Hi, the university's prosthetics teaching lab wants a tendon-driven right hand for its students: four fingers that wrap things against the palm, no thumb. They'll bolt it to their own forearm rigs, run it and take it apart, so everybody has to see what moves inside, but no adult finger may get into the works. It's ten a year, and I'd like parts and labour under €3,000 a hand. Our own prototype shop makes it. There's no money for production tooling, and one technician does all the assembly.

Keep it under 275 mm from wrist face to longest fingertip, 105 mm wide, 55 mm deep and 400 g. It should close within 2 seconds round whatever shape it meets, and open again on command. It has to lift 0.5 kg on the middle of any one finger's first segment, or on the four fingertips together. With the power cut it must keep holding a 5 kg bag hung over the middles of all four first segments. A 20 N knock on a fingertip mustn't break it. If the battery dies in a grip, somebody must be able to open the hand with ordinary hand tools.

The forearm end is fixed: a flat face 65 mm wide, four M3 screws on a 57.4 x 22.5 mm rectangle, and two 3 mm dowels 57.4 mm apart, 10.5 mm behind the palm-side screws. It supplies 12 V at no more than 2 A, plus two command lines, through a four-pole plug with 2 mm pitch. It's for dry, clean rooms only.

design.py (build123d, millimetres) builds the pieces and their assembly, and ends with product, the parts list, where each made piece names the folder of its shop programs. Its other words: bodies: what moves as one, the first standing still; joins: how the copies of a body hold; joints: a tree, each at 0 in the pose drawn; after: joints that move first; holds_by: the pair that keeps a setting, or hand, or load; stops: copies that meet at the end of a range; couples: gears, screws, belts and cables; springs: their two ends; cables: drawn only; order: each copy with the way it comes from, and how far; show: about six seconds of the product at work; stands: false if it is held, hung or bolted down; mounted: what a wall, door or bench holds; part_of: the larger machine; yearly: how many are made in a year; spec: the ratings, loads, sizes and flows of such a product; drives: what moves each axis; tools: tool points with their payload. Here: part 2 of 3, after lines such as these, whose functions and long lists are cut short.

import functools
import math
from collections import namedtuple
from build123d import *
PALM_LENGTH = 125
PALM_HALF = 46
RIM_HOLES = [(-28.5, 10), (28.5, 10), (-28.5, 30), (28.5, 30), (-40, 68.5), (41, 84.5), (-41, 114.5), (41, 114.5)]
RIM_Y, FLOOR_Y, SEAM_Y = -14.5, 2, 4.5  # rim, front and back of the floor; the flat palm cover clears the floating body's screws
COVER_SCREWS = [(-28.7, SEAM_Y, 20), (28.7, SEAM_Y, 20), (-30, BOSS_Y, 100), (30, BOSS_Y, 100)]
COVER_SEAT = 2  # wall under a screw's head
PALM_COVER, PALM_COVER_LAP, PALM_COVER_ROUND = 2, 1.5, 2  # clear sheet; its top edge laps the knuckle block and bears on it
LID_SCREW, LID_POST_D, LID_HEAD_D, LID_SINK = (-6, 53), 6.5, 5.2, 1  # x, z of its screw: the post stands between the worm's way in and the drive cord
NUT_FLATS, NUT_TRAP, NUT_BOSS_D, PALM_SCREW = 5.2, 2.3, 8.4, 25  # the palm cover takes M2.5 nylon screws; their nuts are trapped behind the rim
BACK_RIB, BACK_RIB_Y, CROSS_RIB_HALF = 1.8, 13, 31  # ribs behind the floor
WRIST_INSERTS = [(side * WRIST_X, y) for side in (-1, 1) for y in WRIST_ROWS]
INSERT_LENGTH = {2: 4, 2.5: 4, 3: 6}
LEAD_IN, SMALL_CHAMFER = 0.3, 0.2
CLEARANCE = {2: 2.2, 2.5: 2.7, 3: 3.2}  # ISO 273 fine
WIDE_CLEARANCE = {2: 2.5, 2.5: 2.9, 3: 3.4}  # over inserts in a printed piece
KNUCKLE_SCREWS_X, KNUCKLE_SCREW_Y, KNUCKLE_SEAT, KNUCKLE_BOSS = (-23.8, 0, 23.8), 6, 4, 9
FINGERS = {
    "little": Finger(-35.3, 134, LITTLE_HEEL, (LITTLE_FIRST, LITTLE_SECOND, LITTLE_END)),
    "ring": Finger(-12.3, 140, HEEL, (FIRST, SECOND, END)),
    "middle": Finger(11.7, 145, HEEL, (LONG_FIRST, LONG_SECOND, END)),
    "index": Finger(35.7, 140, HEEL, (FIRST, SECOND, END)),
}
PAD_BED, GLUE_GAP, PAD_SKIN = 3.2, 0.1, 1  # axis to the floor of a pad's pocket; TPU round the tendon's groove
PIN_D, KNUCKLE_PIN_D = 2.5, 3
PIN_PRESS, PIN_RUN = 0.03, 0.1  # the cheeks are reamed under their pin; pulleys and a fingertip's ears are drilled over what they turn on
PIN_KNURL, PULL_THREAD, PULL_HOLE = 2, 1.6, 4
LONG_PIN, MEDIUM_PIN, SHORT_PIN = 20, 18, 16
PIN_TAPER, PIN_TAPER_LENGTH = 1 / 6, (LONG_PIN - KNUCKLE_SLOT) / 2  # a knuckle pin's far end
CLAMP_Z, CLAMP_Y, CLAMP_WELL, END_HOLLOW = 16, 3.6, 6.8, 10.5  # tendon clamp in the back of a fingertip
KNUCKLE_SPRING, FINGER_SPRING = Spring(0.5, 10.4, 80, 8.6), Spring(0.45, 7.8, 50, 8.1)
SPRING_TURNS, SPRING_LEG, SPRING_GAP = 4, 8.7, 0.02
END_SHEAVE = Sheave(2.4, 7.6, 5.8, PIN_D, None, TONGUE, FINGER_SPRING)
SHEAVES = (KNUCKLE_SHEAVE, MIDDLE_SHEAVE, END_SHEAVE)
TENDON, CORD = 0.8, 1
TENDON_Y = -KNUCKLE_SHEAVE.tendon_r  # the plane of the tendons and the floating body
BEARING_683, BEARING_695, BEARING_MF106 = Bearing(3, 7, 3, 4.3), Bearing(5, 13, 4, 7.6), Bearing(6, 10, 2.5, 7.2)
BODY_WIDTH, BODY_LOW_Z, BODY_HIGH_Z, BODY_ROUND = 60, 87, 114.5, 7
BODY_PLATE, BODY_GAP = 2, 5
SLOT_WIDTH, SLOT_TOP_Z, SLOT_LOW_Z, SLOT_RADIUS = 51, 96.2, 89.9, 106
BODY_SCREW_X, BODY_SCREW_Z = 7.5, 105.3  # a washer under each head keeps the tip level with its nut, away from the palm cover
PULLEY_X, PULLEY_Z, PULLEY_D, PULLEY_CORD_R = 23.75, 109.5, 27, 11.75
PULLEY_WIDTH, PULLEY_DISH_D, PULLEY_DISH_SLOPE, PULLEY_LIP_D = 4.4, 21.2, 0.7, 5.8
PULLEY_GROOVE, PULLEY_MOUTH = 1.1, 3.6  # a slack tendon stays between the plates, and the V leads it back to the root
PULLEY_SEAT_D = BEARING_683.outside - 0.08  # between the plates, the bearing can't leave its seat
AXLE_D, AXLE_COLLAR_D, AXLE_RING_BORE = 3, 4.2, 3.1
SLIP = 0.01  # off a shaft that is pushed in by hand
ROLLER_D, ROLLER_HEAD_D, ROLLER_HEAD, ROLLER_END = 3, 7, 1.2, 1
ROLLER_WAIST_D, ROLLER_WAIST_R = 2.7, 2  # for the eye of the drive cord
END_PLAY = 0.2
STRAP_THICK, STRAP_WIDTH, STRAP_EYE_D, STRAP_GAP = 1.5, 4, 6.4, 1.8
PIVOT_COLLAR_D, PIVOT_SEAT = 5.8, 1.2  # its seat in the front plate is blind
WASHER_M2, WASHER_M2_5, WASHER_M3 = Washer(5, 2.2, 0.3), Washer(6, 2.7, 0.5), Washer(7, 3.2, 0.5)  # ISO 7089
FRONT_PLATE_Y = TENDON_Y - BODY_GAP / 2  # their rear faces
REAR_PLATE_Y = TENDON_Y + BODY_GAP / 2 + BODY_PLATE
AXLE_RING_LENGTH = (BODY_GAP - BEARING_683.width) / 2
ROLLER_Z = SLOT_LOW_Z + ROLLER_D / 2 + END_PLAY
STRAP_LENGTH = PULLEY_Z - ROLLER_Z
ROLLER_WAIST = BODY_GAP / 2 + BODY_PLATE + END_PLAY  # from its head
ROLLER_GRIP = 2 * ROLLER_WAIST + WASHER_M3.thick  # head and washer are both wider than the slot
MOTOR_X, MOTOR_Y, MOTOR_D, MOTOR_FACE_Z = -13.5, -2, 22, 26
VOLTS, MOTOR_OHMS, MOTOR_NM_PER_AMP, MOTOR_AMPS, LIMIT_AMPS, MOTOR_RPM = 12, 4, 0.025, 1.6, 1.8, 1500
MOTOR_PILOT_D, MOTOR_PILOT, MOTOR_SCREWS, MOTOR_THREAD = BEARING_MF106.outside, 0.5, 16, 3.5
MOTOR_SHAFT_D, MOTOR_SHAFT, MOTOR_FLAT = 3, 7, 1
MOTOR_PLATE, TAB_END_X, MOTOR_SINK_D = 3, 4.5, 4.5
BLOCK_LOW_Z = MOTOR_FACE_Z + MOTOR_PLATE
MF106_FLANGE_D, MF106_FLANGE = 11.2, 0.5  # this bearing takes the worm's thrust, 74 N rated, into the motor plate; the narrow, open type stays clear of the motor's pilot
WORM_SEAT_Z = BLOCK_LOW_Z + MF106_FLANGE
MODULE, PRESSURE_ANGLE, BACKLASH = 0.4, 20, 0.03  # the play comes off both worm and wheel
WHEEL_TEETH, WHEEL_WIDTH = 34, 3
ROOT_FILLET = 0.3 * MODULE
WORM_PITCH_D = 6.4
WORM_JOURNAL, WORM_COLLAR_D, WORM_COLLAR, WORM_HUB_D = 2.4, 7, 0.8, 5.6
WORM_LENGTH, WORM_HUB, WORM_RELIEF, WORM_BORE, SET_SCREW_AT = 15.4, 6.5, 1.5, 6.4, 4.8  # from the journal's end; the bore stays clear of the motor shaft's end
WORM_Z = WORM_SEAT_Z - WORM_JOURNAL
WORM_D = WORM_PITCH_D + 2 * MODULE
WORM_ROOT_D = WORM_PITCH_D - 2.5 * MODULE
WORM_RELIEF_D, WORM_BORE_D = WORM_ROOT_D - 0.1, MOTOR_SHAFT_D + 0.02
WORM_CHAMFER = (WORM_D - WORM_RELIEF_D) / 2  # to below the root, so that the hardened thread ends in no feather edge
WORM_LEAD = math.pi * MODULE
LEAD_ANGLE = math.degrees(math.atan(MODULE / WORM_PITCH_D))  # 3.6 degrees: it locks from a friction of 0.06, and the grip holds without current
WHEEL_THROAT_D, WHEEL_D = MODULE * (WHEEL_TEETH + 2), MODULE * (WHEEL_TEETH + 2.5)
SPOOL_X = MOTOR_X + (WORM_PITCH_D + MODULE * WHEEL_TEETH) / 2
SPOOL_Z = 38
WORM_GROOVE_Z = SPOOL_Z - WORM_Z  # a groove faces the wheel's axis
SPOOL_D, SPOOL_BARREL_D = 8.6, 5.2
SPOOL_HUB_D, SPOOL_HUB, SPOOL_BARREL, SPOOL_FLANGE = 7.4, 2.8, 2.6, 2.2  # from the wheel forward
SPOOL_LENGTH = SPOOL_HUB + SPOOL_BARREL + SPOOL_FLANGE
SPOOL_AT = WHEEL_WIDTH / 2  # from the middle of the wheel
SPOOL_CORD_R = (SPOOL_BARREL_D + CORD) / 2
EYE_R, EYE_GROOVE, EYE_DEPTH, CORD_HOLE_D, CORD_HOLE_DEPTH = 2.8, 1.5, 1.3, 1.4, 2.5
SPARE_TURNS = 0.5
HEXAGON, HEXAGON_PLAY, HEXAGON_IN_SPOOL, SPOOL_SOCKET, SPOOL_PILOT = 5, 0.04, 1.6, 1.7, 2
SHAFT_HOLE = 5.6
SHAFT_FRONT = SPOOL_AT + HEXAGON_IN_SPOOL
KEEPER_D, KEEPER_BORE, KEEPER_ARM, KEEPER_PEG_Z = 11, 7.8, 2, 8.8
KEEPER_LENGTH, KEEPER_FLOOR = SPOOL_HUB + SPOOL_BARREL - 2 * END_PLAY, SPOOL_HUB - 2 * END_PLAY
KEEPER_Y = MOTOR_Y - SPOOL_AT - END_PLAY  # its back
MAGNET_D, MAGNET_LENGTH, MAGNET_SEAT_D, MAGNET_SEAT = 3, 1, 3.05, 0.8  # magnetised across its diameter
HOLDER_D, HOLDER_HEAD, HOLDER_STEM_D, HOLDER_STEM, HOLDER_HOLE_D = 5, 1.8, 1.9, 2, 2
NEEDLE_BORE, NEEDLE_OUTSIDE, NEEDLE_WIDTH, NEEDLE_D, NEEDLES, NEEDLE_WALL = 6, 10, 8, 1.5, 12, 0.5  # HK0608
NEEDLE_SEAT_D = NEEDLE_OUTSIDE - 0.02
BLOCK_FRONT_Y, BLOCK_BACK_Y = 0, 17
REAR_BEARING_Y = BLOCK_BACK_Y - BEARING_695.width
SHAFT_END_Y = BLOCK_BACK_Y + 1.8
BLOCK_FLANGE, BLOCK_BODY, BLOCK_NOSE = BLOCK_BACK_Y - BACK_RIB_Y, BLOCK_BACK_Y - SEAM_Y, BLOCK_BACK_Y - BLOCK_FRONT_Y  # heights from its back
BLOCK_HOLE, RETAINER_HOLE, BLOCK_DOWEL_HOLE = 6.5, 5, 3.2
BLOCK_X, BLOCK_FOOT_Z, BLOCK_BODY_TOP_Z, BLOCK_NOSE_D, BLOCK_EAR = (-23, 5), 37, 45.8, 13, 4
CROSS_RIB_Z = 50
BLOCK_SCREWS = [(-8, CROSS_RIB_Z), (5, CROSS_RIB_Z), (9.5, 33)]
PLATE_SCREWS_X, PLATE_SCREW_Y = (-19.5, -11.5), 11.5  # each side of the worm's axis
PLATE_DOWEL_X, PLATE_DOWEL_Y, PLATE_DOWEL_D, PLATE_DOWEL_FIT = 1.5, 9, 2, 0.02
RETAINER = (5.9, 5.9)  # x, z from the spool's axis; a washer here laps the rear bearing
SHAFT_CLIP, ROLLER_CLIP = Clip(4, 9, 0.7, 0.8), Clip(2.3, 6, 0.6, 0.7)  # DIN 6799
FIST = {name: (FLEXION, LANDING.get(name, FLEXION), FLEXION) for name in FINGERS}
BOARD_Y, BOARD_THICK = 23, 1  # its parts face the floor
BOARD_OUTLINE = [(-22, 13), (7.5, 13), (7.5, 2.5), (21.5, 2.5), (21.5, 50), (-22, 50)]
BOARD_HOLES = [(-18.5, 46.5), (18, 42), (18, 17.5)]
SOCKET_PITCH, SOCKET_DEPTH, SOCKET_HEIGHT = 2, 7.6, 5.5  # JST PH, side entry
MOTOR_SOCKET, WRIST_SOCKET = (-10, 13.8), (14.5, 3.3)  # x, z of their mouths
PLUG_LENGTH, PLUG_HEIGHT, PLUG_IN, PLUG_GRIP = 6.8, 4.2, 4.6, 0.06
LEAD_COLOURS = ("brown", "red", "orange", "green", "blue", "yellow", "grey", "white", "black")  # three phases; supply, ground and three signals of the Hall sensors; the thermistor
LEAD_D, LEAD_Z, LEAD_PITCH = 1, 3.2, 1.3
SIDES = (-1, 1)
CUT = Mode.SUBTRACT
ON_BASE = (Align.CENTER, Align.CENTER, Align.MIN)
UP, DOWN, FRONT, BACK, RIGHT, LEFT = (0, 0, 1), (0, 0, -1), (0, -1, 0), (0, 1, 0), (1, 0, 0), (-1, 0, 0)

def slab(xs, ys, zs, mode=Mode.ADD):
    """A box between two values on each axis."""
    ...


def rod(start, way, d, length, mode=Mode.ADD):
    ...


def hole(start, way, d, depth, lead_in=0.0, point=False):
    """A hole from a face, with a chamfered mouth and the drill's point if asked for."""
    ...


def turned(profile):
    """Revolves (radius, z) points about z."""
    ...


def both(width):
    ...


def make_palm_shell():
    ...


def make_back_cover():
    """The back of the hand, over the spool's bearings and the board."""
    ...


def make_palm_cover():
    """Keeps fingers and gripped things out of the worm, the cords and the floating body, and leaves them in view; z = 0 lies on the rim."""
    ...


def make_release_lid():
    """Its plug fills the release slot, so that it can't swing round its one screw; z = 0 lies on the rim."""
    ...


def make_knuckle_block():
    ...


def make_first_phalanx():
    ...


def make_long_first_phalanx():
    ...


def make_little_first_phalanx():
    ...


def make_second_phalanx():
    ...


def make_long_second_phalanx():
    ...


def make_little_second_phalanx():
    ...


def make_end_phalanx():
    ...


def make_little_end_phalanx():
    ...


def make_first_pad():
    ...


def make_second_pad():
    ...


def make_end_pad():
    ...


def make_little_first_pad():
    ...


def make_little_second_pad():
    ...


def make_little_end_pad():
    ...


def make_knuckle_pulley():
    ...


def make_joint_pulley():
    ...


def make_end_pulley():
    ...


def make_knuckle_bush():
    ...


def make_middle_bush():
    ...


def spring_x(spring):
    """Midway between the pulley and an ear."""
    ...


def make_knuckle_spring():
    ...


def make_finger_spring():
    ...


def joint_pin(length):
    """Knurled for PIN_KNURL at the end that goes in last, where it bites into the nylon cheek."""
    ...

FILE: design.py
def make_knuckle_pin():
    """Its taper wedges in the far cheek and its knurl bites into the near one; it is drawn out by a screw in its end."""
    r, edge = KNUCKLE_PIN_D / 2, KNUCKLE_PIN_D / 10
    with BuildPart() as pin:
        turned([(0, 0), (r - PIN_TAPER * PIN_TAPER_LENGTH / 2, 0), (r, PIN_TAPER_LENGTH), (r, LONG_PIN - edge), (r - edge, LONG_PIN), (0, LONG_PIN)])
        hole((0, 0, LONG_PIN), DOWN, PULL_THREAD, PULL_HOLE, point=True)  # M1.6
    return pin.part


def make_middle_pin():
    return joint_pin(LONG_PIN)


def make_end_pin():
    return joint_pin(MEDIUM_PIN)


def make_little_pin():
    return joint_pin(SHORT_PIN)


# ================================================================ floating body: plates have their origin between the pulleys
def body_plate():
    end_low = SLOT_LOW_Z + SLOT_RADIUS - math.sqrt(SLOT_RADIUS**2 - (SLOT_WIDTH / 2) ** 2) - PULLEY_Z
    with BuildPart() as plate:
        with BuildSketch():
            with Locations((0, (BODY_LOW_Z + BODY_HIGH_Z) / 2 - PULLEY_Z)):
                RectangleRounded(BODY_WIDTH, BODY_HIGH_Z - BODY_LOW_Z, BODY_ROUND)
            with BuildLine():
                left, right = both(SLOT_WIDTH)
                Polyline((left, end_low), (left, SLOT_TOP_Z - PULLEY_Z), (right, SLOT_TOP_Z - PULLEY_Z), (right, end_low))
                ThreePointArc((right, end_low), (0, SLOT_LOW_Z - PULLEY_Z), (left, end_low))
            make_face(mode=CUT)
            with GridLocations(2 * PULLEY_X, 0, 2, 1):
                Circle(AXLE_D / 2, mode=CUT)
            with Locations((-BODY_SCREW_X, BODY_SCREW_Z - PULLEY_Z), (BODY_SCREW_X, BODY_SCREW_Z - PULLEY_Z)):
                Circle(CLEARANCE[3] / 2, mode=CUT)
        extrude(amount=BODY_PLATE)
    return plate.part


def make_front_plate():
    with BuildPart() as plate:
        add(body_plate())
        hole((0, 0, 0), UP, AXLE_D, PIVOT_SEAT)
    return plate.part


def make_rear_plate():
    with BuildPart() as plate:
        add(body_plate())
        hole((0, 0, 0), UP, AXLE_D, BODY_PLATE)
    return plate.part


def make_roller_strap():
    """From the pivot, at its origin, down to the roller."""
    eyes = [(0, 0), (0, -STRAP_LENGTH)]
    with BuildPart() as strap:
        with BuildSketch() as outline:
            Rectangle(STRAP_WIDTH, STRAP_LENGTH, align=(Align.CENTER, Align.MAX))
            with Locations(*eyes):
                Circle(STRAP_EYE_D / 2)
            fillet([v for v in outline.vertices() if abs(abs(v.X) - STRAP_WIDTH / 2) < 0.01], STRAP_THICK)
            with Locations(*eyes):
                Circle((AXLE_D + PIN_RUN) / 2, mode=CUT)
        extrude(amount=STRAP_THICK)
    return strap.part


def make_body_pivot():
    """Its collar keeps the straps apart for the drive cord's eye; z = 0 is midway between the plates."""
    r, collar, front, back = (AXLE_D - SLIP) / 2, PIVOT_COLLAR_D / 2, BODY_GAP / 2 + PIVOT_SEAT, -BODY_GAP / 2 - BODY_PLATE
    with BuildPart() as pivot:
        turned([(0, back), (r - SMALL_CHAMFER, back), (r, back + SMALL_CHAMFER), (r, -STRAP_GAP / 2), (collar, -STRAP_GAP / 2), (collar, STRAP_GAP / 2),
                (r, STRAP_GAP / 2), (r, front - SMALL_CHAMFER), (r - SMALL_CHAMFER, front), (0, front)])
    return pivot.part


def make_palm_pulley():
    """Dished in front, where its 683 bearing is pressed in down to a lip."""
    face, rim, seat, root = PULLEY_WIDTH / 2, PULLEY_D / 2, BEARING_683.width / 2, PULLEY_CORD_R - TENDON / 2
    bore = PULLEY_SEAT_D / 2
    with BuildPart() as pulley:
        turned([(PULLEY_LIP_D / 2, -face), (rim - SMALL_CHAMFER, -face), (rim, SMALL_CHAMFER - face), (rim, -PULLEY_MOUTH / 2), (root, -PULLEY_GROOVE / 2),
                (root, PULLEY_GROOVE / 2), (rim, PULLEY_MOUTH / 2), (rim, face - SMALL_CHAMFER), (rim - SMALL_CHAMFER, face), (PULLEY_DISH_D / 2 + PULLEY_DISH_SLOPE, face),
                (PULLEY_DISH_D / 2, seat), (bore + LEAD_IN, seat), (bore, seat - LEAD_IN), (bore, -seat), (PULLEY_LIP_D / 2, -seat)])
    return pulley.part


def make_pulley_axle():
    """Its collar and the axle ring hold the bearing's inner ring midway between the plates."""
    r, end, collar = (AXLE_D - SLIP) / 2, BODY_GAP / 2 + BODY_PLATE, AXLE_COLLAR_D / 2
    with BuildPart() as axle:
        turned([(0, -end), (r - LEAD_IN, -end), (r, LEAD_IN - end), (r, -BODY_GAP / 2), (collar, -BODY_GAP / 2), (collar, -BEARING_683.width / 2),
                (r, -BEARING_683.width / 2), (r, end - LEAD_IN), (r - LEAD_IN, end), (0, end)])
    return axle.part


def ring(outside, bore, length):
    with BuildPart() as sleeve:
        Cylinder(outside / 2, length, align=ON_BASE)
        hole((0, 0, 0), UP, bore, length)
    return sleeve.part


def make_axle_ring():
    return ring(AXLE_COLLAR_D, AXLE_RING_BORE, AXLE_RING_LENGTH)


def make_roller():
    """Passes through the slots of both plates, both straps and the drive cord's eye; z = 0 is under its head."""
    r, groove, end = ROLLER_D / 2, -ROLLER_GRIP - ROLLER_CLIP.slot, -ROLLER_GRIP - ROLLER_CLIP.slot - ROLLER_END
    with BuildPart() as roller:
        turned([(0, ROLLER_HEAD), (ROLLER_HEAD_D / 2 - LEAD_IN, ROLLER_HEAD), (ROLLER_HEAD_D / 2, ROLLER_HEAD - LEAD_IN), (ROLLER_HEAD_D / 2, 0), (r, 0), (r, -ROLLER_GRIP),
                (ROLLER_CLIP.groove / 2, -ROLLER_GRIP), (ROLLER_CLIP.groove / 2, groove), (r, groove), (r, end + LEAD_IN), (r - LEAD_IN, end), (0, end)])
        with Locations((0, 0, -ROLLER_WAIST)):
            Torus(ROLLER_WAIST_D / 2 + ROLLER_WAIST_R, ROLLER_WAIST_R, mode=CUT)
    return roller.part


# ================================================================ drive
def make_motor_plate():
    """The origin is the middle of the motor's face. One bore centres the motor and the worm's bearing; the plate passes through the floor to the bearing block."""
    r, tab, back = MOTOR_D / 2, TAB_END_X - MOTOR_X, BLOCK_BACK_Y - MOTOR_Y
    with BuildPart() as plate:
        with BuildSketch():
            with BuildLine():
                ThreePointArc((r, 0), (0, -r), (-r, 0))
                Polyline((-r, 0), (BLOCK_X[0] - MOTOR_X, SEAM_Y - MOTOR_Y), (BLOCK_X[0] - MOTOR_X, back), (tab, back), (tab, 0), (r, 0))
            make_face()
        extrude(amount=MOTOR_PLATE)
        hole((0, 0, 0), UP, MOTOR_PILOT_D, MOTOR_PLATE)
        with Locations(*[(x, 0, MOTOR_PLATE) for x in both(MOTOR_SCREWS)]):
            CounterSinkHole(CLEARANCE[2] / 2, MOTOR_SINK_D / 2, counter_sink_angle=90)
        for x in PLATE_SCREWS_X:
            hole((x - MOTOR_X, PLATE_SCREW_Y - MOTOR_Y, 0), UP, CLEARANCE[2.5], MOTOR_PLATE)
        hole((PLATE_DOWEL_X - MOTOR_X, PLATE_DOWEL_Y - MOTOR_Y, 0), UP, PLATE_DOWEL_D + PLATE_DOWEL_FIT, MOTOR_PLATE)
    return plate.part


def block_outlines():
    """The bearing block's flange and body, clockwise, as (x, z) from the spool's axis."""
    (left, right), (left_ear, right_ear, side_ear) = BLOCK_X, BLOCK_SCREWS
    foot, neck = [(left, BLOCK_LOW_Z), (left, BLOCK_FOOT_Z)], (left_ear[0] - BLOCK_EAR, BLOCK_BODY_TOP_Z)
    top, side = CROSS_RIB_Z + BLOCK_EAR, side_ear[0] + BLOCK_EAR
    flange = foot + [neck, (neck[0], top), (right_ear[0] + BLOCK_EAR, top), (side, side_ear[1]), (side, BLOCK_LOW_Z)]
    body = foot + [neck, (right, BLOCK_BODY_TOP_Z), (right, BLOCK_LOW_Z)]
    return [[(x - SPOOL_X, z - SPOOL_Z) for x, z in corners] for corners in (flange, body)]


def make_bearing_block():
    """Holds both spool bearings and the motor plate; z = 0 is its back, z runs along the spool toward the palm."""
    low, (flange, body) = BLOCK_LOW_Z - SPOOL_Z, block_outlines()
    with BuildPart() as block:
        with BuildSketch() as outline:
            Polygon(*reversed(flange), align=None)
            fillet(outline.vertices().sort_by(Axis.Y)[-3:], BLOCK_EAR - 0.5)
        extrude(amount=BLOCK_FLANGE)
        with BuildSketch(Plane.XY.offset(BLOCK_FLANGE)):
            Polygon(*reversed(body), align=None)
        extrude(amount=BLOCK_BODY - BLOCK_FLANGE)
        rod((0, 0, BLOCK_BODY), UP, BLOCK_NOSE_D, BLOCK_NOSE - BLOCK_BODY)
        chamfer(block.edges().group_by(Axis.Z)[-1], LEAD_IN)
        hole((0, 0, BLOCK_NOSE), DOWN, NEEDLE_SEAT_D, BLOCK_NOSE, LEAD_IN)
        hole((0, 0, 0), UP, BEARING_695.outside, BEARING_695.width, LEAD_IN)
        hole((*RETAINER, 0), UP, 2, RETAINER_HOLE, point=True)  # M2
        for x, z in BLOCK_SCREWS:
            hole((x - SPOOL_X, z - SPOOL_Z, 0), UP, WIDE_CLEARANCE[2.5], BLOCK_FLANGE)
        for x in PLATE_SCREWS_X:
            hole((x - SPOOL_X, low, BLOCK_BACK_Y - PLATE_SCREW_Y), BACK, 2.5, BLOCK_HOLE, point=True)  # M2.5
        hole((PLATE_DOWEL_X - SPOOL_X, low, BLOCK_BACK_Y - PLATE_DOWEL_Y), BACK, PLATE_DOWEL_D - PLATE_DOWEL_FIT, BLOCK_DOWEL_HOLE, point=True)
    return block.part

def make_spool_shaft():
    """z = 0 is the middle of the worm wheel, which the spool's screw draws against the shoulder behind the hexagon; the needles run on its hardened journal."""
    r, journal, seat = (BEARING_695.bore - SLIP) / 2, NEEDLE_BORE / 2, -WHEEL_WIDTH / 2
    shoulder, groove, end = (MOTOR_Y - y for y in (REAR_BEARING_Y, BLOCK_BACK_Y, SHAFT_END_Y))
    with BuildPart() as shaft:
        turned([(0, seat), (journal, seat), (journal, shoulder), (r, shoulder), (r, groove), (SHAFT_CLIP.groove / 2, groove),
                (SHAFT_CLIP.groove / 2, groove - SHAFT_CLIP.slot), (r, groove - SHAFT_CLIP.slot), (r, end + SMALL_CHAMFER), (r - SMALL_CHAMFER, end), (0, end)])
        with BuildSketch(Plane.XY.offset(seat)):
            RegularPolygon((HEXAGON - HEXAGON_PLAY) / 2, 6, major_radius=False)
        extrude(amount=SHAFT_FRONT - seat)
        chamfer(shaft.edges().group_by(Axis.Z)[-1], SMALL_CHAMFER)
        hole((0, 0, SHAFT_FRONT), DOWN, 2.5, SHAFT_HOLE, point=True)  # M2.5
        hole((0, 0, end), UP, HOLDER_HOLE_D, HOLDER_STEM + 0.5, point=True)
    return shaft.part


def make_magnet_holder():
    """Brass, so that the steel shaft doesn't short the magnet's field; z = 0 is under its head."""
    r, head = HOLDER_STEM_D / 2, HOLDER_D / 2
    with BuildPart() as holder:
        turned([(0, -HOLDER_STEM), (r - SMALL_CHAMFER, -HOLDER_STEM), (r, SMALL_CHAMFER - HOLDER_STEM), (r, 0), (head, 0), (head, HOLDER_HEAD), (0, HOLDER_HEAD)])
        hole((0, 0, HOLDER_HEAD), DOWN, MAGNET_SEAT_D, MAGNET_SEAT)
    return holder.part


def worm_groove(radius):
    """The width of the worm's groove at a radius."""
    return WORM_LEAD / 2 + BACKLASH + 2 * (radius - WORM_PITCH_D / 2) * math.tan(math.radians(PRESSURE_ANGLE))


def make_worm():
    """Single start, right hand; its thread is hardened and polished, its hub soft. The grip's thrust seats its collar on the flanged bearing; a set screw on the motor shaft's flat carries the torque."""
    r, root, thread = WORM_D / 2, WORM_ROOT_D / 2, WORM_HUB + WORM_RELIEF
    journal, collar, hub = (BEARING_MF106.bore - SLIP) / 2, WORM_COLLAR_D / 2, WORM_HUB_D / 2
    first = WORM_GROOVE_Z - 3 * WORM_LEAD
    with BuildPart() as turn:
        with BuildLine() as path:
            Helix(WORM_LEAD, WORM_LEAD, root, center=(0, 0, first))
        with BuildSketch(Plane.XZ):
            half = [(radius, worm_groove(radius) / 2) for radius in (root, r + 0.1)]
            Polygon(*[(x, first - w) for x, w in half], *[(x, first + w) for x, w in reversed(half)], align=None)
        sweep(path=path.line, is_frenet=True)
    with BuildPart() as worm:
        turned([(0, thread), (r - WORM_CHAMFER, thread), (r, thread + WORM_CHAMFER), (r, WORM_LENGTH - WORM_CHAMFER), (r - WORM_CHAMFER, WORM_LENGTH), (0, WORM_LENGTH)])
        for k in range(math.ceil((WORM_LENGTH - first) / WORM_LEAD) + 1):
            add(turn.part.moved(Location((0, 0, k * WORM_LEAD))), mode=CUT)
        turned([(0, 0), (journal - LEAD_IN, 0), (journal, LEAD_IN), (journal, WORM_JOURNAL), (collar, WORM_JOURNAL), (collar, WORM_JOURNAL + WORM_COLLAR),
                (hub, WORM_JOURNAL + WORM_COLLAR), (hub, WORM_HUB), (WORM_RELIEF_D / 2, WORM_HUB), (WORM_RELIEF_D / 2, thread), (0, thread)])
        hole((0, 0, 0), UP, WORM_BORE_D, WORM_BORE, SMALL_CHAMFER)
        hole((0, 0, SET_SCREW_AT), FRONT, 2, r)  # M2
    return worm.part


def wheel_section(z):
    """Involute teeth at height z, turned by the helix; away from the middle they grow outward as the worm curves away."""
    pitch, worm = MODULE * WHEEL_TEETH / 2, WORM_PITCH_D / 2
    base, root = pitch * math.cos(math.radians(PRESSURE_ANGLE)), pitch - 1.25 * MODULE
    tip = (WHEEL_THROAT_D + (WHEEL_D - WHEEL_THROAT_D) * (2 * z / WHEEL_WIDTH) ** 2) / 2
    thickness = WORM_LEAD / 2 - BACKLASH + 2 * (math.hypot(worm, z) - worm) * math.tan(math.radians(PRESSURE_ANGLE))

    def involute(radius):
        angle = math.acos(base / max(radius, base))
        return math.tan(angle) - angle

    def flank(middle, side):
        half = thickness / (2 * pitch) + involute(pitch)
        return [Vector(radius, 0).rotate(Axis.Z, math.degrees(middle + side * (half - involute(radius)))) for radius in (root, (root + tip) / 2, tip)]

    with BuildSketch(Plane.XY.offset(z)) as teeth:
        with BuildLine():
            step = 2 * math.pi / WHEEL_TEETH
            for k in range(WHEEL_TEETH):
                middle = k * step + z * math.tan(math.radians(LEAD_ANGLE)) / pitch
                rising, falling = flank(middle, -1), flank(middle, 1)
                ThreePointArc(*rising)
                Line(rising[-1], falling[-1])
                ThreePointArc(*reversed(falling))
                gap = Line(falling[0], flank(middle + step, -1)[0])
        make_face()
        fillet([v for v in teeth.vertices() if math.hypot(v.X, v.Y) < base], min(ROOT_FILLET, 0.4 * gap.length))
    return teeth.sketch.face()


def make_worm_wheel():
    """Hardened steel, throated, so that it meets the worm along lines; the filleted roots are drawn straight across"""
    back, front = both(WHEEL_WIDTH)
    sections = [wheel_section(z) for z in (back, 0, front)]
    with BuildPart() as wheel:
        loft(sections)
        hexagon_socket(front, HEXAGON, WHEEL_WIDTH)
    return wheel.part


def make_spool():
    """z = 0 is its back, on the wheel: a hub with the hexagon's socket, the barrel, and a flange with the anchor of the cord."""
    rim, hub, barrel, inner = SPOOL_D / 2, SPOOL_HUB_D / 2, SPOOL_BARREL_D / 2, SPOOL_LENGTH - SPOOL_FLANGE
    with BuildPart() as spool:
        turned([(0, 0), (hub - SMALL_CHAMFER, 0), (hub, SMALL_CHAMFER), (hub, SPOOL_HUB), (barrel, SPOOL_HUB), (barrel, inner), (rim, inner), (rim, SPOOL_LENGTH), (0, SPOOL_LENGTH)])
        hole((0, 0, 0), UP, CLEARANCE[2.5], SPOOL_LENGTH)
        hexagon_socket(SPOOL_SOCKET, HEXAGON, SPOOL_SOCKET)
        hole((0, 0, SPOOL_SOCKET), UP, HEXAGON, SPOOL_PILOT - SPOOL_SOCKET)
        with BuildSketch(Plane.XY.offset(SPOOL_LENGTH)):
            Circle(EYE_R + EYE_GROOVE / 2)
            Circle(EYE_R - EYE_GROOVE / 2, mode=CUT)
        extrude(amount=-EYE_DEPTH, mode=CUT)
        hole((-EYE_R, 0, SPOOL_LENGTH), DOWN, CORD_HOLE_D, CORD_HOLE_DEPTH)
    return spool.part


def make_cord_keeper():
    """It is shut in round the spool's hub, between wheel and flange. Its arm lies behind the cord; its peg, bonded in the floor, keeps it in place when the spool is drawn off."""
    arm, peg = [SPOOL_CORD_R + x for x in both(KEEPER_ARM)], (SPOOL_CORD_R, KEEPER_PEG_Z)
    with BuildPart() as keeper:
        Cylinder(KEEPER_D / 2, KEEPER_LENGTH, align=ON_BASE)
        slab(arm, (0, KEEPER_PEG_Z), (0, KEEPER_FLOOR))
        rod((*peg, KEEPER_FLOOR), DOWN, KEEPER_ARM, KEEPER_FLOOR + SEAM_Y - END_PLAY - KEEPER_Y)
        chamfer(keeper.edges().group_by(Axis.Z)[0], LEAD_IN)
        hole((0, 0, KEEPER_LENGTH), DOWN, KEEPER_BORE, KEEPER_LENGTH)
        slab(arm, (0, KEEPER_D), (KEEPER_FLOOR, KEEPER_LENGTH), CUT)
    return keeper.part


def make_driver_board():
    """Fuse, three-phase bridge with its current limit and thermal cut-out, regulator, controller and the spool's angle sensor; the origin is the hand's."""
    with BuildPart() as board:
        with BuildSketch() as outline:
            Polygon(*BOARD_OUTLINE, align=None)
            fillet(outline.vertices(), 1)
            with Locations(*BOARD_HOLES):
                Circle(WIDE_CLEARANCE[2] / 2, mode=CUT)
        extrude(amount=BOARD_THICK)
    return board.part


# ================================================================ bought parts
def make_motor_case():
    with BuildPart() as case:
        rod((0, 0, 0), DOWN, MOTOR_D, MOTOR_FACE_Z)
        chamfer(case.edges().filter_by(GeomType.CIRCLE), 0.2)
        rod((0, 0, 0), UP, MOTOR_PILOT_D - 0.03, MOTOR_PILOT)
        hole((0, 0, MOTOR_PILOT), DOWN, MOTOR_SHAFT_D + 0.1, MOTOR_PILOT + 6)
        for x in both(MOTOR_SCREWS):
            hole((x, 0, 0), DOWN, 2, MOTOR_THREAD + 0.5)
    return case.part


def make_motor_shaft():
    with BuildPart() as shaft:
        rod((0, 0, -6), UP, MOTOR_SHAFT_D, 6 + MOTOR_SHAFT)
        chamfer(shaft.edges().group_by(Axis.Z)[-1], LEAD_IN)
        slab(both(MOTOR_SHAFT_D), (-MOTOR_SHAFT_D, -MOTOR_FLAT), (MOTOR_PILOT + 1, MOTOR_SHAFT), CUT)
    return shaft.part


def make_inner_ring(bearing):
    with BuildPart() as inner:
        add(ring(bearing.inner, bearing.bore, bearing.width))
        chamfer(inner.edges().filter_by(GeomType.CIRCLE).group_by(SortBy.RADIUS)[0], 0.15)
    return inner.part


def make_outer_ring(bearing):
    with BuildPart() as outer:
        add(ring(bearing.outside, bearing.inner + 0.3, bearing.width))
        chamfer(outer.edges().filter_by(GeomType.CIRCLE).group_by(SortBy.RADIUS)[-1], 0.15)
    return outer.part


def make_flanged_outer_ring():
    with BuildPart() as outer:
        add(ring(BEARING_MF106.outside, BEARING_MF106.inner + 0.3, BEARING_MF106.width))
        chamfer(outer.edges().group_by(Axis.Z)[0].sort_by(SortBy.RADIUS)[-1], 0.15)
        add(ring(MF106_FLANGE_D, BEARING_MF106.inner + 0.3, MF106_FLANGE).moved(Location((0, 0, BEARING_MF106.width - MF106_FLANGE))))
    return outer.part


def make_needle_cup():
    with BuildPart() as cup:
        Cylinder(NEEDLE_OUTSIDE / 2, NEEDLE_WIDTH)
        fillet(cup.edges().filter_by(GeomType.CIRCLE), 0.8 * NEEDLE_WALL)
        Cylinder(NEEDLE_OUTSIDE / 2 - NEEDLE_WALL, NEEDLE_WIDTH - 2 * NEEDLE_WALL, mode=CUT)
        Cylinder(NEEDLE_BORE / 2 + 0.2 * NEEDLE_D, NEEDLE_WIDTH, mode=CUT)
    return cup.part


def make_needles():
    middle, room = (NEEDLE_BORE + NEEDLE_D) / 2, NEEDLE_WIDTH - 2 * NEEDLE_WALL
    with BuildPart() as needles:
        Cylinder(middle + 0.25 * NEEDLE_D, room - 0.2)  # the cage
        Cylinder(middle - 0.2 * NEEDLE_D, room, mode=CUT)
        with PolarLocations(middle, NEEDLES):
            Cylinder(NEEDLE_D / 2 - 0.01, room - 0.4 * NEEDLE_D - 0.6)
    return needles.part


def hexagon_socket(top, key, depth):
    with BuildSketch(Plane.XY.offset(top)) as socket:
        RegularPolygon(key / 2, 6, major_radius=False)
    extrude(socket.sketch, -depth, mode=CUT)


def shank(d, length):
    return [(0, -length), (0.38 * d, -length), (d / 2, 0.12 * d - length)]


def make_cap_screw(d, length):
    head, key = {2: (3.8, 1.5), 2.5: (4.5, 2), 3: (5.5, 2.5)}[d]
    with BuildPart() as screw:
        turned(shank(d, length) + [(d / 2, 0), (head / 2, 0), (head / 2, 0.9 * d), (head / 2 - 0.1 * d, d), (0, d)])
        hexagon_socket(d, key, 0.55 * d)
    return screw.part


def make_button_screw(d, length):
    head, high, key = {2.5: (4.7, 1.4, 1.5), 3: (5.7, 1.65, 2)}[d]
    with BuildPart() as screw:
        turned(shank(d, length) + [(d / 2, 0), (head / 2, 0), (head / 2, 0.15 * high), (0.45 * head, 0.4 * high), (0.34 * head, 0.78 * high), (0.22 * head, high), (0, high)])
        hexagon_socket(high, key, 0.65 * high)
    return screw.part


def make_pan_screw(d, length):
    head, high = 2 * d, 0.8 * d
    with BuildPart() as screw:
        turned(shank(d, length) + [(d / 2, 0), (head / 2, 0), (head / 2, 0.45 * high), (0.43 * head, 0.78 * high), (0.3 * head, high), (0, high)])
        for wide, long in ((0.2 * d, d), (d, 0.2 * d)):
            slab(both(wide), both(long), (0.4 * high, high), CUT)
    return screw.part


def make_motor_screw():
    with BuildPart() as screw:
        turned(shank(2, 6) + [(1, -1.24), (2.24, 0), (0, 0)])
        hexagon_socket(0, 1.3, 0.75)
    return screw.part


def make_set_screw():
    with BuildPart() as screw:
        turned(shank(2, 2) + [(1, 0), (0, 0)])
        hexagon_socket(0, 0.9, 0.8)
    return screw.part


def make_nut(d=3, flats=5.5, high=2.4):
    with BuildPart() as nut:
        turned([(d / 2, 0), (flats / 2, 0), (flats / 2 + 0.45, 0.35), (flats / 2 + 0.45, high - 0.35), (flats / 2, high), (d / 2, high)])
        with BuildSketch():
            RegularPolygon(flats / 2, 6, major_radius=False)
        extrude(amount=high, mode=Mode.INTERSECT)
    return nut.part


def make_insert(thread):
    with BuildPart() as insert:
        rod((0, 0, 0), DOWN, thread + 1, INSERT_LENGTH[thread])
        hole((0, 0, 0), DOWN, thread, INSERT_LENGTH[thread])
    return insert.part


def make_pin(d, length):
    with BuildPart() as pin:
        rod((0, 0, 0), UP, d, length)
        chamfer(pin.edges().filter_by(GeomType.CIRCLE), d / 10)
    return pin.part


def make_e_clip(clip):
    with BuildPart() as washer:
        add(ring(clip.outside, clip.groove, clip.thick))
        slab((0, clip.outside), both(0.84 * clip.groove), (0, clip.thick), CUT)
    return washer.part


def make_magnet():
    with BuildPart() as magnet:
        rod((0, 0, 0), UP, MAGNET_D, MAGNET_LENGTH)
    return magnet.part


def make_socket(poles):
    """JST PH, side entry: it stands on z = 0 with its mouth at y = 0."""
    width = SOCKET_PITCH * (poles - 1)
    with BuildPart() as socket:
        slab(both(width + 5.9), (0, SOCKET_DEPTH), (0, SOCKET_HEIGHT))
        slab(both(width + 3.9), (0, PLUG_IN), (0.6, 0.6 + PLUG_HEIGHT), CUT)
        slab(both(width), (0, PLUG_IN), (1, SOCKET_HEIGHT), CUT)  # keyway
    return socket.part


def make_motor_plug():
    width = SOCKET_PITCH * (len(LEAD_COLOURS) - 1)
    with BuildPart() as plug:
        slab(both(width + 3.9 + PLUG_GRIP), (PLUG_IN - PLUG_LENGTH, PLUG_IN), (0.6, 0.6 + PLUG_HEIGHT))
        slab(both(width - 0.2), (PLUG_IN - PLUG_LENGTH, PLUG_IN), (1, SOCKET_HEIGHT - 0.1))  # key
    return plug.part


# ================================================================ places
def facing(x, y, z):
    """A piece whose z points out of the palm, and whose y points to the fingertips."""
    return Location(Plane((x, y, z), x_dir=RIGHT, z_dir=FRONT))


def behind(x, y, z):
    """A piece whose z points out of the back of the hand."""
    return Location(Plane((x, y, z), x_dir=RIGHT, z_dir=BACK))


def below(x, y, z):
    return Location(Plane((x, y, z), x_dir=RIGHT, z_dir=DOWN))


def on_motor(z, x=0.0):
    return Location((MOTOR_X + x, MOTOR_Y, z))


def on_spool(ahead):
    """On the spool's axis, so far in front of the wheel's middle."""
    return facing(SPOOL_X, MOTOR_Y - ahead, SPOOL_Z)


def axis_z(finger, k):
    """The height of a finger's knuckle (0), middle joint (1) or end joint (2)."""
    return finger.z + sum(link.length for link in finger.links[:k])


def at_link(name, k):
    return Location((FINGERS[name].x, 0, axis_z(FINGERS[name], k)))


def at_pad(name, k):
    return at_link(name, k) * Location((0, -PAD_BED, FINGERS[name].links[k].pad_at))


def on_axis(name, k, x=0.0):
    """On a joint's pin, with z along it and x toward the back."""
    return at_link(name, k) * Location(Plane((x, 0, 0), x_dir=BACK, z_dir=RIGHT))


def from_outside(name):
    """A knuckle pin, with its knurled end toward the nearer side of the hand."""
    way = math.copysign(1, FINGERS[name].x)
    return at_link(name, 0) * Location(Plane((-way * LONG_PIN / 2, 0, 0), x_dir=BACK, z_dir=(way, 0, 0)))


def at_clamp(name, lift=0.0):
    return at_link(name, 2) * behind(0, CLAMP_Y + lift, CLAMP_Z)


SAME_FINGERS = ("ring", "index")
LARGE_FINGERS = ("ring", "middle", "index")

if __name__ == "__main__":
    made = functools.cache(lambda make, *sizes: make(*sizes))
    assembly = Compound(children=[
        Location() * make_palm_shell(),  # Palm shell-1
        Location() * make_back_cover(),  # Back cover-1
        Location() * make_knuckle_block(),  # Knuckle block-1
        *[below(x, y, 0) * made(make_insert, 3) for x, y in WRIST_INSERTS],  # Wrist insert
        *[Location((x, KNUCKLE_SCREW_Y, PALM_LENGTH)) * made(make_insert, 3) for x in KNUCKLE_SCREWS_X],  # Knuckle insert
        *[Location((x, KNUCKLE_SCREW_Y, PALM_LENGTH + KNUCKLE_SEAT)) * made(make_cap_screw, 3, 10) for x in KNUCKLE_SCREWS_X],  # Knuckle screw
        *[behind(x, y, z) * made(make_insert, 2.5) for x, y, z in COVER_SCREWS],  # Cover insert
        *[behind(x, y + COVER_SEAT, z) * made(make_cap_screw, 2.5, 6) for x, y, z in COVER_SCREWS],  # Cover screw
        facing(0, RIM_Y, 0) * make_palm_cover(),  # Palm cover-1
        *[facing(x, RIM_Y - PALM_COVER, z) * made(make_pan_screw, 2.5, PALM_SCREW) for x, z in RIM_HOLES],  # Palm screw
        *[behind(x, SEAM_Y, z) * made(make_nut, 2.5, 5, 2) for x, z in RIM_HOLES],  # Palm nut
        facing(LID_SCREW[0], RIM_Y, LID_SCREW[1]) * made(make_insert, 2.5),  # Lid insert-1
        facing(0, RIM_Y, 0) * make_release_lid(),  # Release lid-1
        facing(LID_SCREW[0], RIM_Y - 2 * PALM_COVER + LID_SINK, LID_SCREW[1]) * make_button_screw(2.5, 6),  # Lid screw-1

        *[at_link(name, 0) * made(make_first_phalanx) for name in SAME_FINGERS],  # First phalanx
        at_link("middle", 0) * make_long_first_phalanx(),  # Long first phalanx-1
        at_link("little", 0) * make_little_first_phalanx(),  # Little first phalanx-1
        *[at_link(name, 1) * made(make_second_phalanx) for name in SAME_FINGERS],  # Second phalanx
        at_link("middle", 1) * make_long_second_phalanx(),  # Long second phalanx-1
        at_link("little", 1) * make_little_second_phalanx(),  # Little second phalanx-1
        *[at_link(name, 2) * made(make_end_phalanx) for name in LARGE_FINGERS],  # End phalanx
        at_link("little", 2) * make_little_end_phalanx(),  # Little end phalanx-1
        *[at_pad(name, 0) * made(make_first_pad) for name in LARGE_FINGERS],  # First pad
        *[at_pad(name, 1) * made(make_second_pad) for name in LARGE_FINGERS],  # Second pad
        *[at_pad(name, 2) * made(make_end_pad) for name in LARGE_FINGERS],  # End pad
        at_pad("little", 0) * make_little_first_pad(),  # Little first pad-1
        at_pad("little", 1) * make_little_second_pad(),  # Little second pad-1
        at_pad("little", 2) * make_little_end_pad(),  # Little end pad-1
        *[on_axis(name, 0) * made(make_knuckle_pulley) for name in FINGERS],  # Knuckle pulley
        *[on_axis(name, 1) * made(make_joint_pulley) for name in FINGERS],  # Joint pulley
        *[on_axis(name, 2) * made(make_end_pulley) for name in FINGERS],  # End pulley
        *[on_axis(name, 0) * made(make_knuckle_bush) for name in FINGERS],  # Knuckle bush
        *[on_axis(name, 1) * made(make_middle_bush) for name in FINGERS],  # Middle bush
        *[on_axis(name, 0, side * spring_x(KNUCKLE_SPRING)) * made(make_knuckle_spring) for name in FINGERS for side in SIDES],  # Knuckle spring
        *[on_axis(name, k, side * spring_x(FINGER_SPRING)) * made(make_finger_spring) for name in FINGERS for k in (1, 2) for side in SIDES],  # Finger spring
        *[from_outside(name) * made(make_knuckle_pin) for name in FINGERS],  # Knuckle pin
        *[on_axis(name, 1, -LONG_PIN / 2) * made(make_middle_pin) for name in LARGE_FINGERS],  # Middle pin
        *[on_axis(name, 2, -MEDIUM_PIN / 2) * made(make_end_pin) for name in LARGE_FINGERS],  # End pin
        *[on_axis("little", k, -SHORT_PIN / 2) * made(make_little_pin) for k in (1, 2)],  # Little pin
        *[at_clamp(name) * made(make_insert, 2.5) for name in FINGERS],  # Clamp insert
        *[at_clamp(name) * made(ring, *WASHER_M2_5) for name in FINGERS],  # Clamp washer
        *[at_clamp(name, WASHER_M2_5.thick) * made(make_button_screw, 2.5, 4) for name in FINGERS],  # Clamp screw

        facing(0, FRONT_PLATE_Y, PULLEY_Z) * make_front_plate(),  # Front plate-1
        facing(0, REAR_PLATE_Y, PULLEY_Z) * make_rear_plate(),  # Rear plate-1
        *[behind(side * BODY_SCREW_X, FRONT_PLATE_Y, BODY_SCREW_Z) * made(ring, 6, 3.2, BODY_GAP) for side in SIDES],  # Body spacer
        *[behind(side * BODY_SCREW_X, REAR_PLATE_Y, BODY_SCREW_Z) * made(ring, *WASHER_M3) for side in SIDES],  # Body washer
        *[behind(side * BODY_SCREW_X, REAR_PLATE_Y + WASHER_M3.thick, BODY_SCREW_Z) * made(make_button_screw, 3, 12) for side in SIDES],  # Body screw
        *[facing(side * BODY_SCREW_X, FRONT_PLATE_Y - BODY_PLATE, BODY_SCREW_Z) * made(make_nut) for side in SIDES],  # Body nut
        *[facing(side * PULLEY_X, TENDON_Y, PULLEY_Z) * made(make_pulley_axle) for side in SIDES],  # Pulley axle
        *[behind(side * PULLEY_X, FRONT_PLATE_Y, PULLEY_Z) * made(make_axle_ring) for side in SIDES],  # Axle ring
        *[facing(side * PULLEY_X, TENDON_Y, PULLEY_Z) * made(make_palm_pulley) for side in SIDES],  # Palm pulley
        *[facing(side * PULLEY_X, TENDON_Y + BEARING_683.width / 2, PULLEY_Z) * made(make_inner_ring, BEARING_683) for side in SIDES],  # Pulley bearing inner
        *[facing(side * PULLEY_X, TENDON_Y + BEARING_683.width / 2, PULLEY_Z) * made(make_outer_ring, BEARING_683) for side in SIDES],  # Pulley bearing outer
        facing(0, TENDON_Y, PULLEY_Z) * make_body_pivot(),  # Body pivot-1
        *[facing(0, TENDON_Y + STRAP_THICK / 2 + side * (STRAP_GAP + STRAP_THICK + PIN_RUN) / 2, PULLEY_Z) * made(make_roller_strap) for side in SIDES],  # Roller strap
        facing(0, TENDON_Y - ROLLER_WAIST, ROLLER_Z) * make_roller(),  # Roller-1
        behind(0, TENDON_Y + ROLLER_WAIST, ROLLER_Z) * ring(*WASHER_M3),  # Roller washer-1
        behind(0, TENDON_Y - ROLLER_WAIST + ROLLER_GRIP + 0.05, ROLLER_Z) * make_e_clip(ROLLER_CLIP),  # Roller clip-1

        on_motor(MOTOR_FACE_Z) * make_motor_case(),  # Motor case-1
        on_motor(MOTOR_FACE_Z) * make_motor_shaft(),  # Motor shaft-1
        on_motor(MOTOR_FACE_Z) * make_motor_plate(),  # Motor plate-1
        *[on_motor(BLOCK_LOW_Z, x) * made(make_motor_screw) for x in both(MOTOR_SCREWS)],  # Motor screw
        on_motor(WORM_SEAT_Z - BEARING_MF106.width) * make_inner_ring(BEARING_MF106),  # Worm bearing inner-1
        on_motor(WORM_SEAT_Z - BEARING_MF106.width) * make_flanged_outer_ring(),  # Worm bearing outer-1
        on_motor(WORM_Z) * make_worm(),  # Worm-1
        facing(MOTOR_X, MOTOR_Y - MOTOR_FLAT - 2, WORM_Z + SET_SCREW_AT) * make_set_screw(),  # Set screw-1
        facing(SPOOL_X, BLOCK_BACK_Y, SPOOL_Z) * make_bearing_block(),  # Bearing block-1
        *[below(x, PLATE_SCREW_Y, MOTOR_FACE_Z) * made(make_cap_screw, 2.5, 8) for x in PLATE_SCREWS_X],  # Plate screw
        Location((PLATE_DOWEL_X, PLATE_DOWEL_Y, MOTOR_FACE_Z)) * make_pin(PLATE_DOWEL_D, 6),  # Plate dowel-1
        *[behind(x, BACK_RIB_Y, z) * made(make_insert, 2.5) for x, z in BLOCK_SCREWS],  # Block insert
        *[behind(x, BLOCK_BACK_Y, z) * made(make_cap_screw, 2.5, 8) for x, z in BLOCK_SCREWS],  # Block screw
        behind(SPOOL_X, BLOCK_FRONT_Y + LEAD_IN + NEEDLE_WIDTH / 2, SPOOL_Z) * make_needle_cup(),  # Needle bearing cup-1
        behind(SPOOL_X, BLOCK_FRONT_Y + LEAD_IN + NEEDLE_WIDTH / 2, SPOOL_Z) * make_needles(),  # Needle bearing needles-1
        behind(SPOOL_X, REAR_BEARING_Y, SPOOL_Z) * make_inner_ring(BEARING_695),  # Spool bearing inner-1
        behind(SPOOL_X, REAR_BEARING_Y, SPOOL_Z) * make_outer_ring(BEARING_695),  # Spool bearing outer-1
        behind(SPOOL_X + RETAINER[0], BLOCK_BACK_Y, SPOOL_Z + RETAINER[1]) * ring(*WASHER_M2),  # Retainer washer-1
        behind(SPOOL_X + RETAINER[0], BLOCK_BACK_Y + WASHER_M2.thick, SPOOL_Z + RETAINER[1]) * make_pan_screw(2, 4),  # Retainer screw-1
        on_spool(0) * make_spool_shaft(),  # Spool shaft-1
        on_spool(0) * make_worm_wheel(),  # Worm wheel-1
        facing(SPOOL_X, KEEPER_Y, SPOOL_Z) * make_cord_keeper(),  # Cord keeper-1
        on_spool(SPOOL_AT) * make_spool(),  # Spool-1
        on_spool(SPOOL_AT + SPOOL_LENGTH) * made(ring, *WASHER_M2_5),  # Spool washer-1
        on_spool(SPOOL_AT + SPOOL_LENGTH + WASHER_M2_5.thick) * make_button_screw(2.5, 10),  # Spool screw-1
        behind(SPOOL_X, BLOCK_BACK_Y + 0.05, SPOOL_Z) * make_e_clip(SHAFT_CLIP),  # Shaft clip-1
        behind(SPOOL_X, SHAFT_END_Y, SPOOL_Z) * make_magnet_holder(),  # Magnet holder-1
        behind(SPOOL_X, SHAFT_END_Y + HOLDER_HEAD - MAGNET_SEAT, SPOOL_Z) * make_magnet(),  # Sensor magnet-1

        facing(0, BOARD_Y + BOARD_THICK, 0) * make_driver_board(),  # Driver board-1
        *[behind(x, BOARD_Y, z) * made(make_insert, 2) for x, z in BOARD_HOLES],  # Board insert

        *[behind(x, BOARD_Y + BOARD_THICK, z) * made(make_pan_screw, 2, 5) for x, z in BOARD_HOLES],  # Board screw
        facing(WRIST_SOCKET[0], BOARD_Y, WRIST_SOCKET[1]) * make_socket(4),  # Wrist socket-1
        facing(MOTOR_SOCKET[0], BOARD_Y, MOTOR_SOCKET[1]) * make_socket(len(LEAD_COLOURS)),  # Motor socket-1
        facing(MOTOR_SOCKET[0], BOARD_Y, MOTOR_SOCKET[1]) * make_motor_plug(),  # Motor plug-1
    ])


# ================================================================ the product
JOINT_NAMES = ("knuckle", "middle joint", "end joint")
LINK_NAMES = ("first phalanx", "second phalanx", "end phalanx")
PULLEY_NAMES = ("Knuckle pulley", "Joint pulley", "End pulley")
BUSH_NAMES = ("Knuckle bush", "Middle bush")
FINGER_COPIES = {  # phalanges, pads and pins, from the knuckle out
    "little": (("Little first phalanx-1", "Little second phalanx-1", "Little end phalanx-1"), ("Little first pad-1", "Little second pad-1", "Little end pad-1"), ("Knuckle pin-1", "Little pin-1", "Little pin-2")),
    "ring": (("First phalanx-1", "Second phalanx-1", "End phalanx-1"), ("First pad-1", "Second pad-1", "End pad-1"), ("Knuckle pin-2", "Middle pin-1", "End pin-1")),
    "middle": (("Long first phalanx-1", "Long second phalanx-1", "End phalanx-2"), ("First pad-2", "Second pad-2", "End pad-2"), ("Knuckle pin-3", "Middle pin-2", "End pin-2")),
    "index": (("First phalanx-2", "Second phalanx-2", "End phalanx-3"), ("First pad-3", "Second pad-3", "End pad-3"), ("Knuckle pin-4", "Middle pin-3", "End pin-3")),
}
Hinge = namedtuple("Hinge", "name parent child fork tongue pad pin bush pulley springs spring x z fist")


def hinge(name, k):
    """One finger joint with the bodies and copies that meet in it."""
    n = list(FINGERS).index(name)
    links, pads, pins = FINGER_COPIES[name]
    kind, pair = ("Finger spring", 2 * n + k) if k else ("Knuckle spring", n + 1)
    return Hinge(f"{name} {JOINT_NAMES[k]}", f"{name} {LINK_NAMES[k - 1]}" if k else "palm", f"{name} {LINK_NAMES[k]}",
                 links[k - 1] if k else "Knuckle block-1", links[k], pads[k], pins[k], f"{BUSH_NAMES[k]}-{n + 1}" if SHEAVES[k].bush else None, f"{PULLEY_NAMES[k]}-{n + 1}",
                 [f"{kind}-{2 * pair - 1}", f"{kind}-{2 * pair}"], SHEAVES[k].spring, FINGERS[name].x, axis_z(FINGERS[name], k), FIST[name][k])


HINGES = [hinge(name, k) for name in FINGERS for k in range(3)]


def copies(name, count):
    return [f"{name}-{n + 1}" for n in range(count)]


def clamp_copies(name):
    return [f"Clamp {part}-{list(FINGERS).index(name) + 1}" for part in ("insert", "washer", "screw")]


def finger_bodies():
    # Each joint pulley turns freely, and each spring winds between two links; the first rides with the tongue and the second with the fork
    bodies = {h.child: [h.tongue, h.pad, h.pulley, *([h.bush] if h.bush else [])] for h in HINGES}
    for h in HINGES:
        if h.parent != "palm":
            bodies[h.parent] += [h.pin, *h.springs]
    for name in FINGERS:
        bodies[hinge(name, 2).child] += clamp_copies(name)
    return bodies


def tendon_in_finger(name, hand):
    """From the palm to the clamp: one full turn round each pulley, crossing its groove to alternate sides."""
    def on_pulley(h, radius, angle, shift):
        a = math.radians(angle)
        return [[h.x + shift, -radius * math.cos(a), h.z + radius * math.sin(a)], [0, math.sin(a), math.cos(a)]]

    points = []
    for k, sheave in enumerate(SHEAVES):
        h = hinge(name, k)
        for angle in (0, 75, 150, 260, 360 if k < 2 else 330):
            points.append([h.parent if angle < 180 else h.child, *on_pulley(h, sheave.tendon_r, angle, hand * (-1) ** k * TENDON * (angle / 360 - 0.5))])
    at, way = on_pulley(h, END_SHEAVE.tendon_r, 30, hand * TENDON / 2)
    return points + [[h.child, at, way], [h.child, [h.x, CLAMP_Y - 1.2, h.z + SPRING_LEG], way], [h.child, [h.x, CLAMP_Y + TENDON / 2, h.z + CLAMP_Z - 3], UP]]


def tendon_loop(left, right, pulley_x):
    down = [[body, at, [-v for v in way]] for body, at, way in reversed(tendon_in_finger(left, 1))]
    turn = [["floating body", [pulley_x - PULLEY_CORD_R * math.cos(a), TENDON_Y, PULLEY_Z - PULLEY_CORD_R * math.sin(a)], [math.sin(a), 0, -math.cos(a)]]
            for a in map(math.radians, range(0, 181, 45))]
    # like the roller, the straight runs travel with the floating body but don't tilt with it
    runs = [["roller", [pulley_x + side * PULLEY_CORD_R, TENDON_Y, PULLEY_Z + 10], [0, 0, side]] for side in SIDES]
    return {"d": TENDON, "finish": RED, "through": down + runs[:1] + turn + runs[1:] + tendon_in_finger(right, -1)}


def drive_cord():
    """An eye round the roller, down to the spool, and half a spare turn to the hole in its flange; a fist adds one turn."""
    r = (ROLLER_WAIST_D + CORD) / 2
    eye = [["roller", [-CORD / 2, TENDON_Y, BODY_LOW_Z], UP]]
    eye += [["roller", [-r * math.cos(a), TENDON_Y, ROLLER_Z + r * math.sin(a)], [math.sin(a), 0, math.cos(a)]] for a in map(math.radians, (0, 90, 180))]
    eye += [["roller", [CORD / 2, TENDON_Y, BODY_LOW_Z], DOWN]]
    first = MOTOR_Y - SPOOL_AT - SPOOL_LENGTH + SPOOL_FLANGE + (SPARE_TURNS + 0.5) * CORD
    turns = [["palm", [SPOOL_X + SPOOL_CORD_R * math.cos(a), first - CORD * a / (2 * math.pi), SPOOL_Z - SPOOL_CORD_R * math.sin(a)], [-math.sin(a), 0, -math.cos(a)]]
             for a in map(math.radians, range(0, round(360 * SPARE_TURNS) + 1, 90))]
    turns[-1][0] = "spool"
    return {"d": CORD, "finish": RED, "through": eye + turns}


def motor_lead(pole):
    """From the back of the motor's case to its pole of the plug."""
    place = (len(LEAD_COLOURS) - 1) / 2 - pole
    start = [MOTOR_X - place * LEAD_PITCH, MOTOR_Y + math.sqrt((MOTOR_D / 2) ** 2 - (place * LEAD_PITCH) ** 2), LEAD_Z]
    end = [MOTOR_SOCKET[0] - place * SOCKET_PITCH, BOARD_Y - SOCKET_HEIGHT / 2, MOTOR_SOCKET[1] + PLUG_IN - PLUG_LENGTH]
    return {"d": LEAD_D, "finish": f"{LEAD_COLOURS[pole]} plastic", "through": [["palm", start, BACK], ["palm", end, UP]]}


def put(names, way=None, travel=0):
    step = {"put": [names] if isinstance(names, str) else list(names)}
    return step | {"from": way, "travel": travel} if way else step


def group(name, *steps):
    return {"group": name, "steps": list(steps)}


def link_group(h, *steps):
    """A link with its pad and what lies beyond it. Each spring goes in between the arbors and sideways onto its own, under the lip that winds it; the pulley follows, then the bush."""
    springs = [{"put": [copy], "path": [[-side * spring_x(h.spring), 0, 0], [0, 0, -20]]} for side, copy in zip(SIDES, h.springs)]
    return group(h.child, put(h.tongue), put(h.pad, FRONT, 8), *steps, *springs, put(h.pulley, DOWN, 20), *([put(h.bush, RIGHT, 14)] if h.bush else []))


def finger_steps(name):
    """From the tip inward: each loaded tongue goes into its fork, and the pin is pressed through."""
    knuckle, middle, end = (hinge(name, k) for k in range(3))
    tip = link_group(end, *[put(copy, BACK, 10) for copy in clamp_copies(name)])
    second = link_group(middle, tip, put(f"@{end.child}", UP, 25), put(end.pin, RIGHT, 22))
    first = link_group(knuckle, second, put(f"@{middle.child}", UP, 25), put(middle.pin, RIGHT, 22))
    return [first, put(f"@{knuckle.child}", UP, 25), put(knuckle.pin, RIGHT if knuckle.x > 0 else LEFT, PALM_HALF + LONG_PIN - abs(knuckle.x))]


def made_of(name, material, finish, **more):
    return {name: {"folder": name.lower().replace(" ", "_"), "material": material, "finish": finish, **more}}


def bought(name, what, **more):
    return {name: {"bought": what, **more}}


OLIVE, SLATE, RED = "#7c7959 plastic", "#4a5572 plastic", "#d01c16 plastic"
MOTOR_TORQUE, WORM_EFFICIENCY = MOTOR_NM_PER_AMP * MOTOR_AMPS, 0.37  # the efficiency at a friction of 0.1
MOTOR = (f"brushless motor 22 mm x 26, outer rotor in a closed case, Hall sensors, 10k thermistor on the winding, {VOLTS} V, {MOTOR_OHMS} ohm, "
         f"{MOTOR_RPM} rpm at {MOTOR_TORQUE:g} N m and {MOTOR_AMPS} A in short-time duty, with leads")
WORM_BEARING, NEEDLE_BEARING = "flanged ball bearing MF106, open, greased, 6 x 10 x 2.5, 220 N at rest", "drawn cup needle bearing HK0608, 6 x 10 x 8"
SENSOR_MAGNET = f"neodymium disc magnet {MAGNET_D} x {MAGNET_LENGTH}, N42, magnetised across its diameter"
SPOOL_TORQUE = round(MOTOR_TORQUE * WHEEL_TEETH * WORM_EFFICIENCY, 2)
# Newtons in the drive cord: the motor gives 160, of which the springs leave 120 in a fist, and the locked worm holds 250.
# A straight fingertip presses with about 3 N.
WORKING_PULL, HELD_PULL = 120, 250
KNOCK = 20  # newtons on one fingertip
PALM_PRESS = 40  # newtons with which the fingers press a gripped thing on the palm cover
PIECES = [
    made_of("Palm shell", "PA12", OLIVE), made_of("Back cover", "PA12", OLIVE), made_of("Palm cover", "PC", "clear"), made_of("Release lid", "PC", "clear"), made_of("Knuckle block", "PA12", "#85848a plastic"),
    *[made_of(f"{size} phalanx", "PA12", SLATE) for size in ("First", "Long first", "Little first", "Second", "Long second", "Little second", "End", "Little end")],
    *[made_of(f"{size} pad", "TPU", "#a9a7b4 rubber") for size in ("First", "Second", "End", "Little first", "Little second", "Little end")],
    *[made_of(f"{place} pin", "stainless steel 303", "stainless steel") for place in ("Knuckle", "Middle", "End", "Little")],
    *[made_of(name, "acetal (POM)", "#8a8e98 plastic") for name in PULLEY_NAMES],
    *[made_of(name, "phosphor bronze", "bronze") for name in BUSH_NAMES],
    *[made_of(name, "spring steel", "phosphated steel", flexible=True) for name in ("Knuckle spring", "Finger spring")],
    *[made_of(name, "aluminium 7075-T6", "#262626 anodised aluminium") for name in ("Front plate", "Rear plate", "Roller strap")],
    made_of("Body pivot", "stainless steel 303", "stainless steel"), made_of("Cord keeper", "PA12", "#141414 plastic"),
    made_of("Palm pulley", "acetal (POM)", "#8b8d84 plastic"), made_of("Pulley axle", "stainless steel 303", "stainless steel"),
    made_of("Axle ring", "brass C360", "brass"), made_of("Roller", "stainless steel 303", "stainless steel"),
    made_of("Motor plate", "aluminium 6061-T6", "aluminium"), made_of("Bearing block", "aluminium 6061-T6", "#262626 anodised aluminium"),
    made_of("Spool shaft", "case-hardening steel 16MnCr5", "steel"), made_of("Magnet holder", "brass C360", "brass"),
    made_of("Worm", "case-hardening steel 16MnCr5", "polished steel"), made_of("Worm wheel", "case-hardening steel 16MnCr5", "black"),
    made_of("Spool", "aluminium 6061-T6", "#5d9a3f anodised aluminium"), made_of("Driver board", "FR4", "green"),
    bought("Wrist insert", "INSERT M3x6"), bought("Knuckle insert", "INSERT M3x6"), bought("Knuckle screw", "ISO4762 M3x10"),
    bought("Cover insert", "INSERT M2.5x4"), bought("Cover screw", "ISO4762 M2.5x6"),
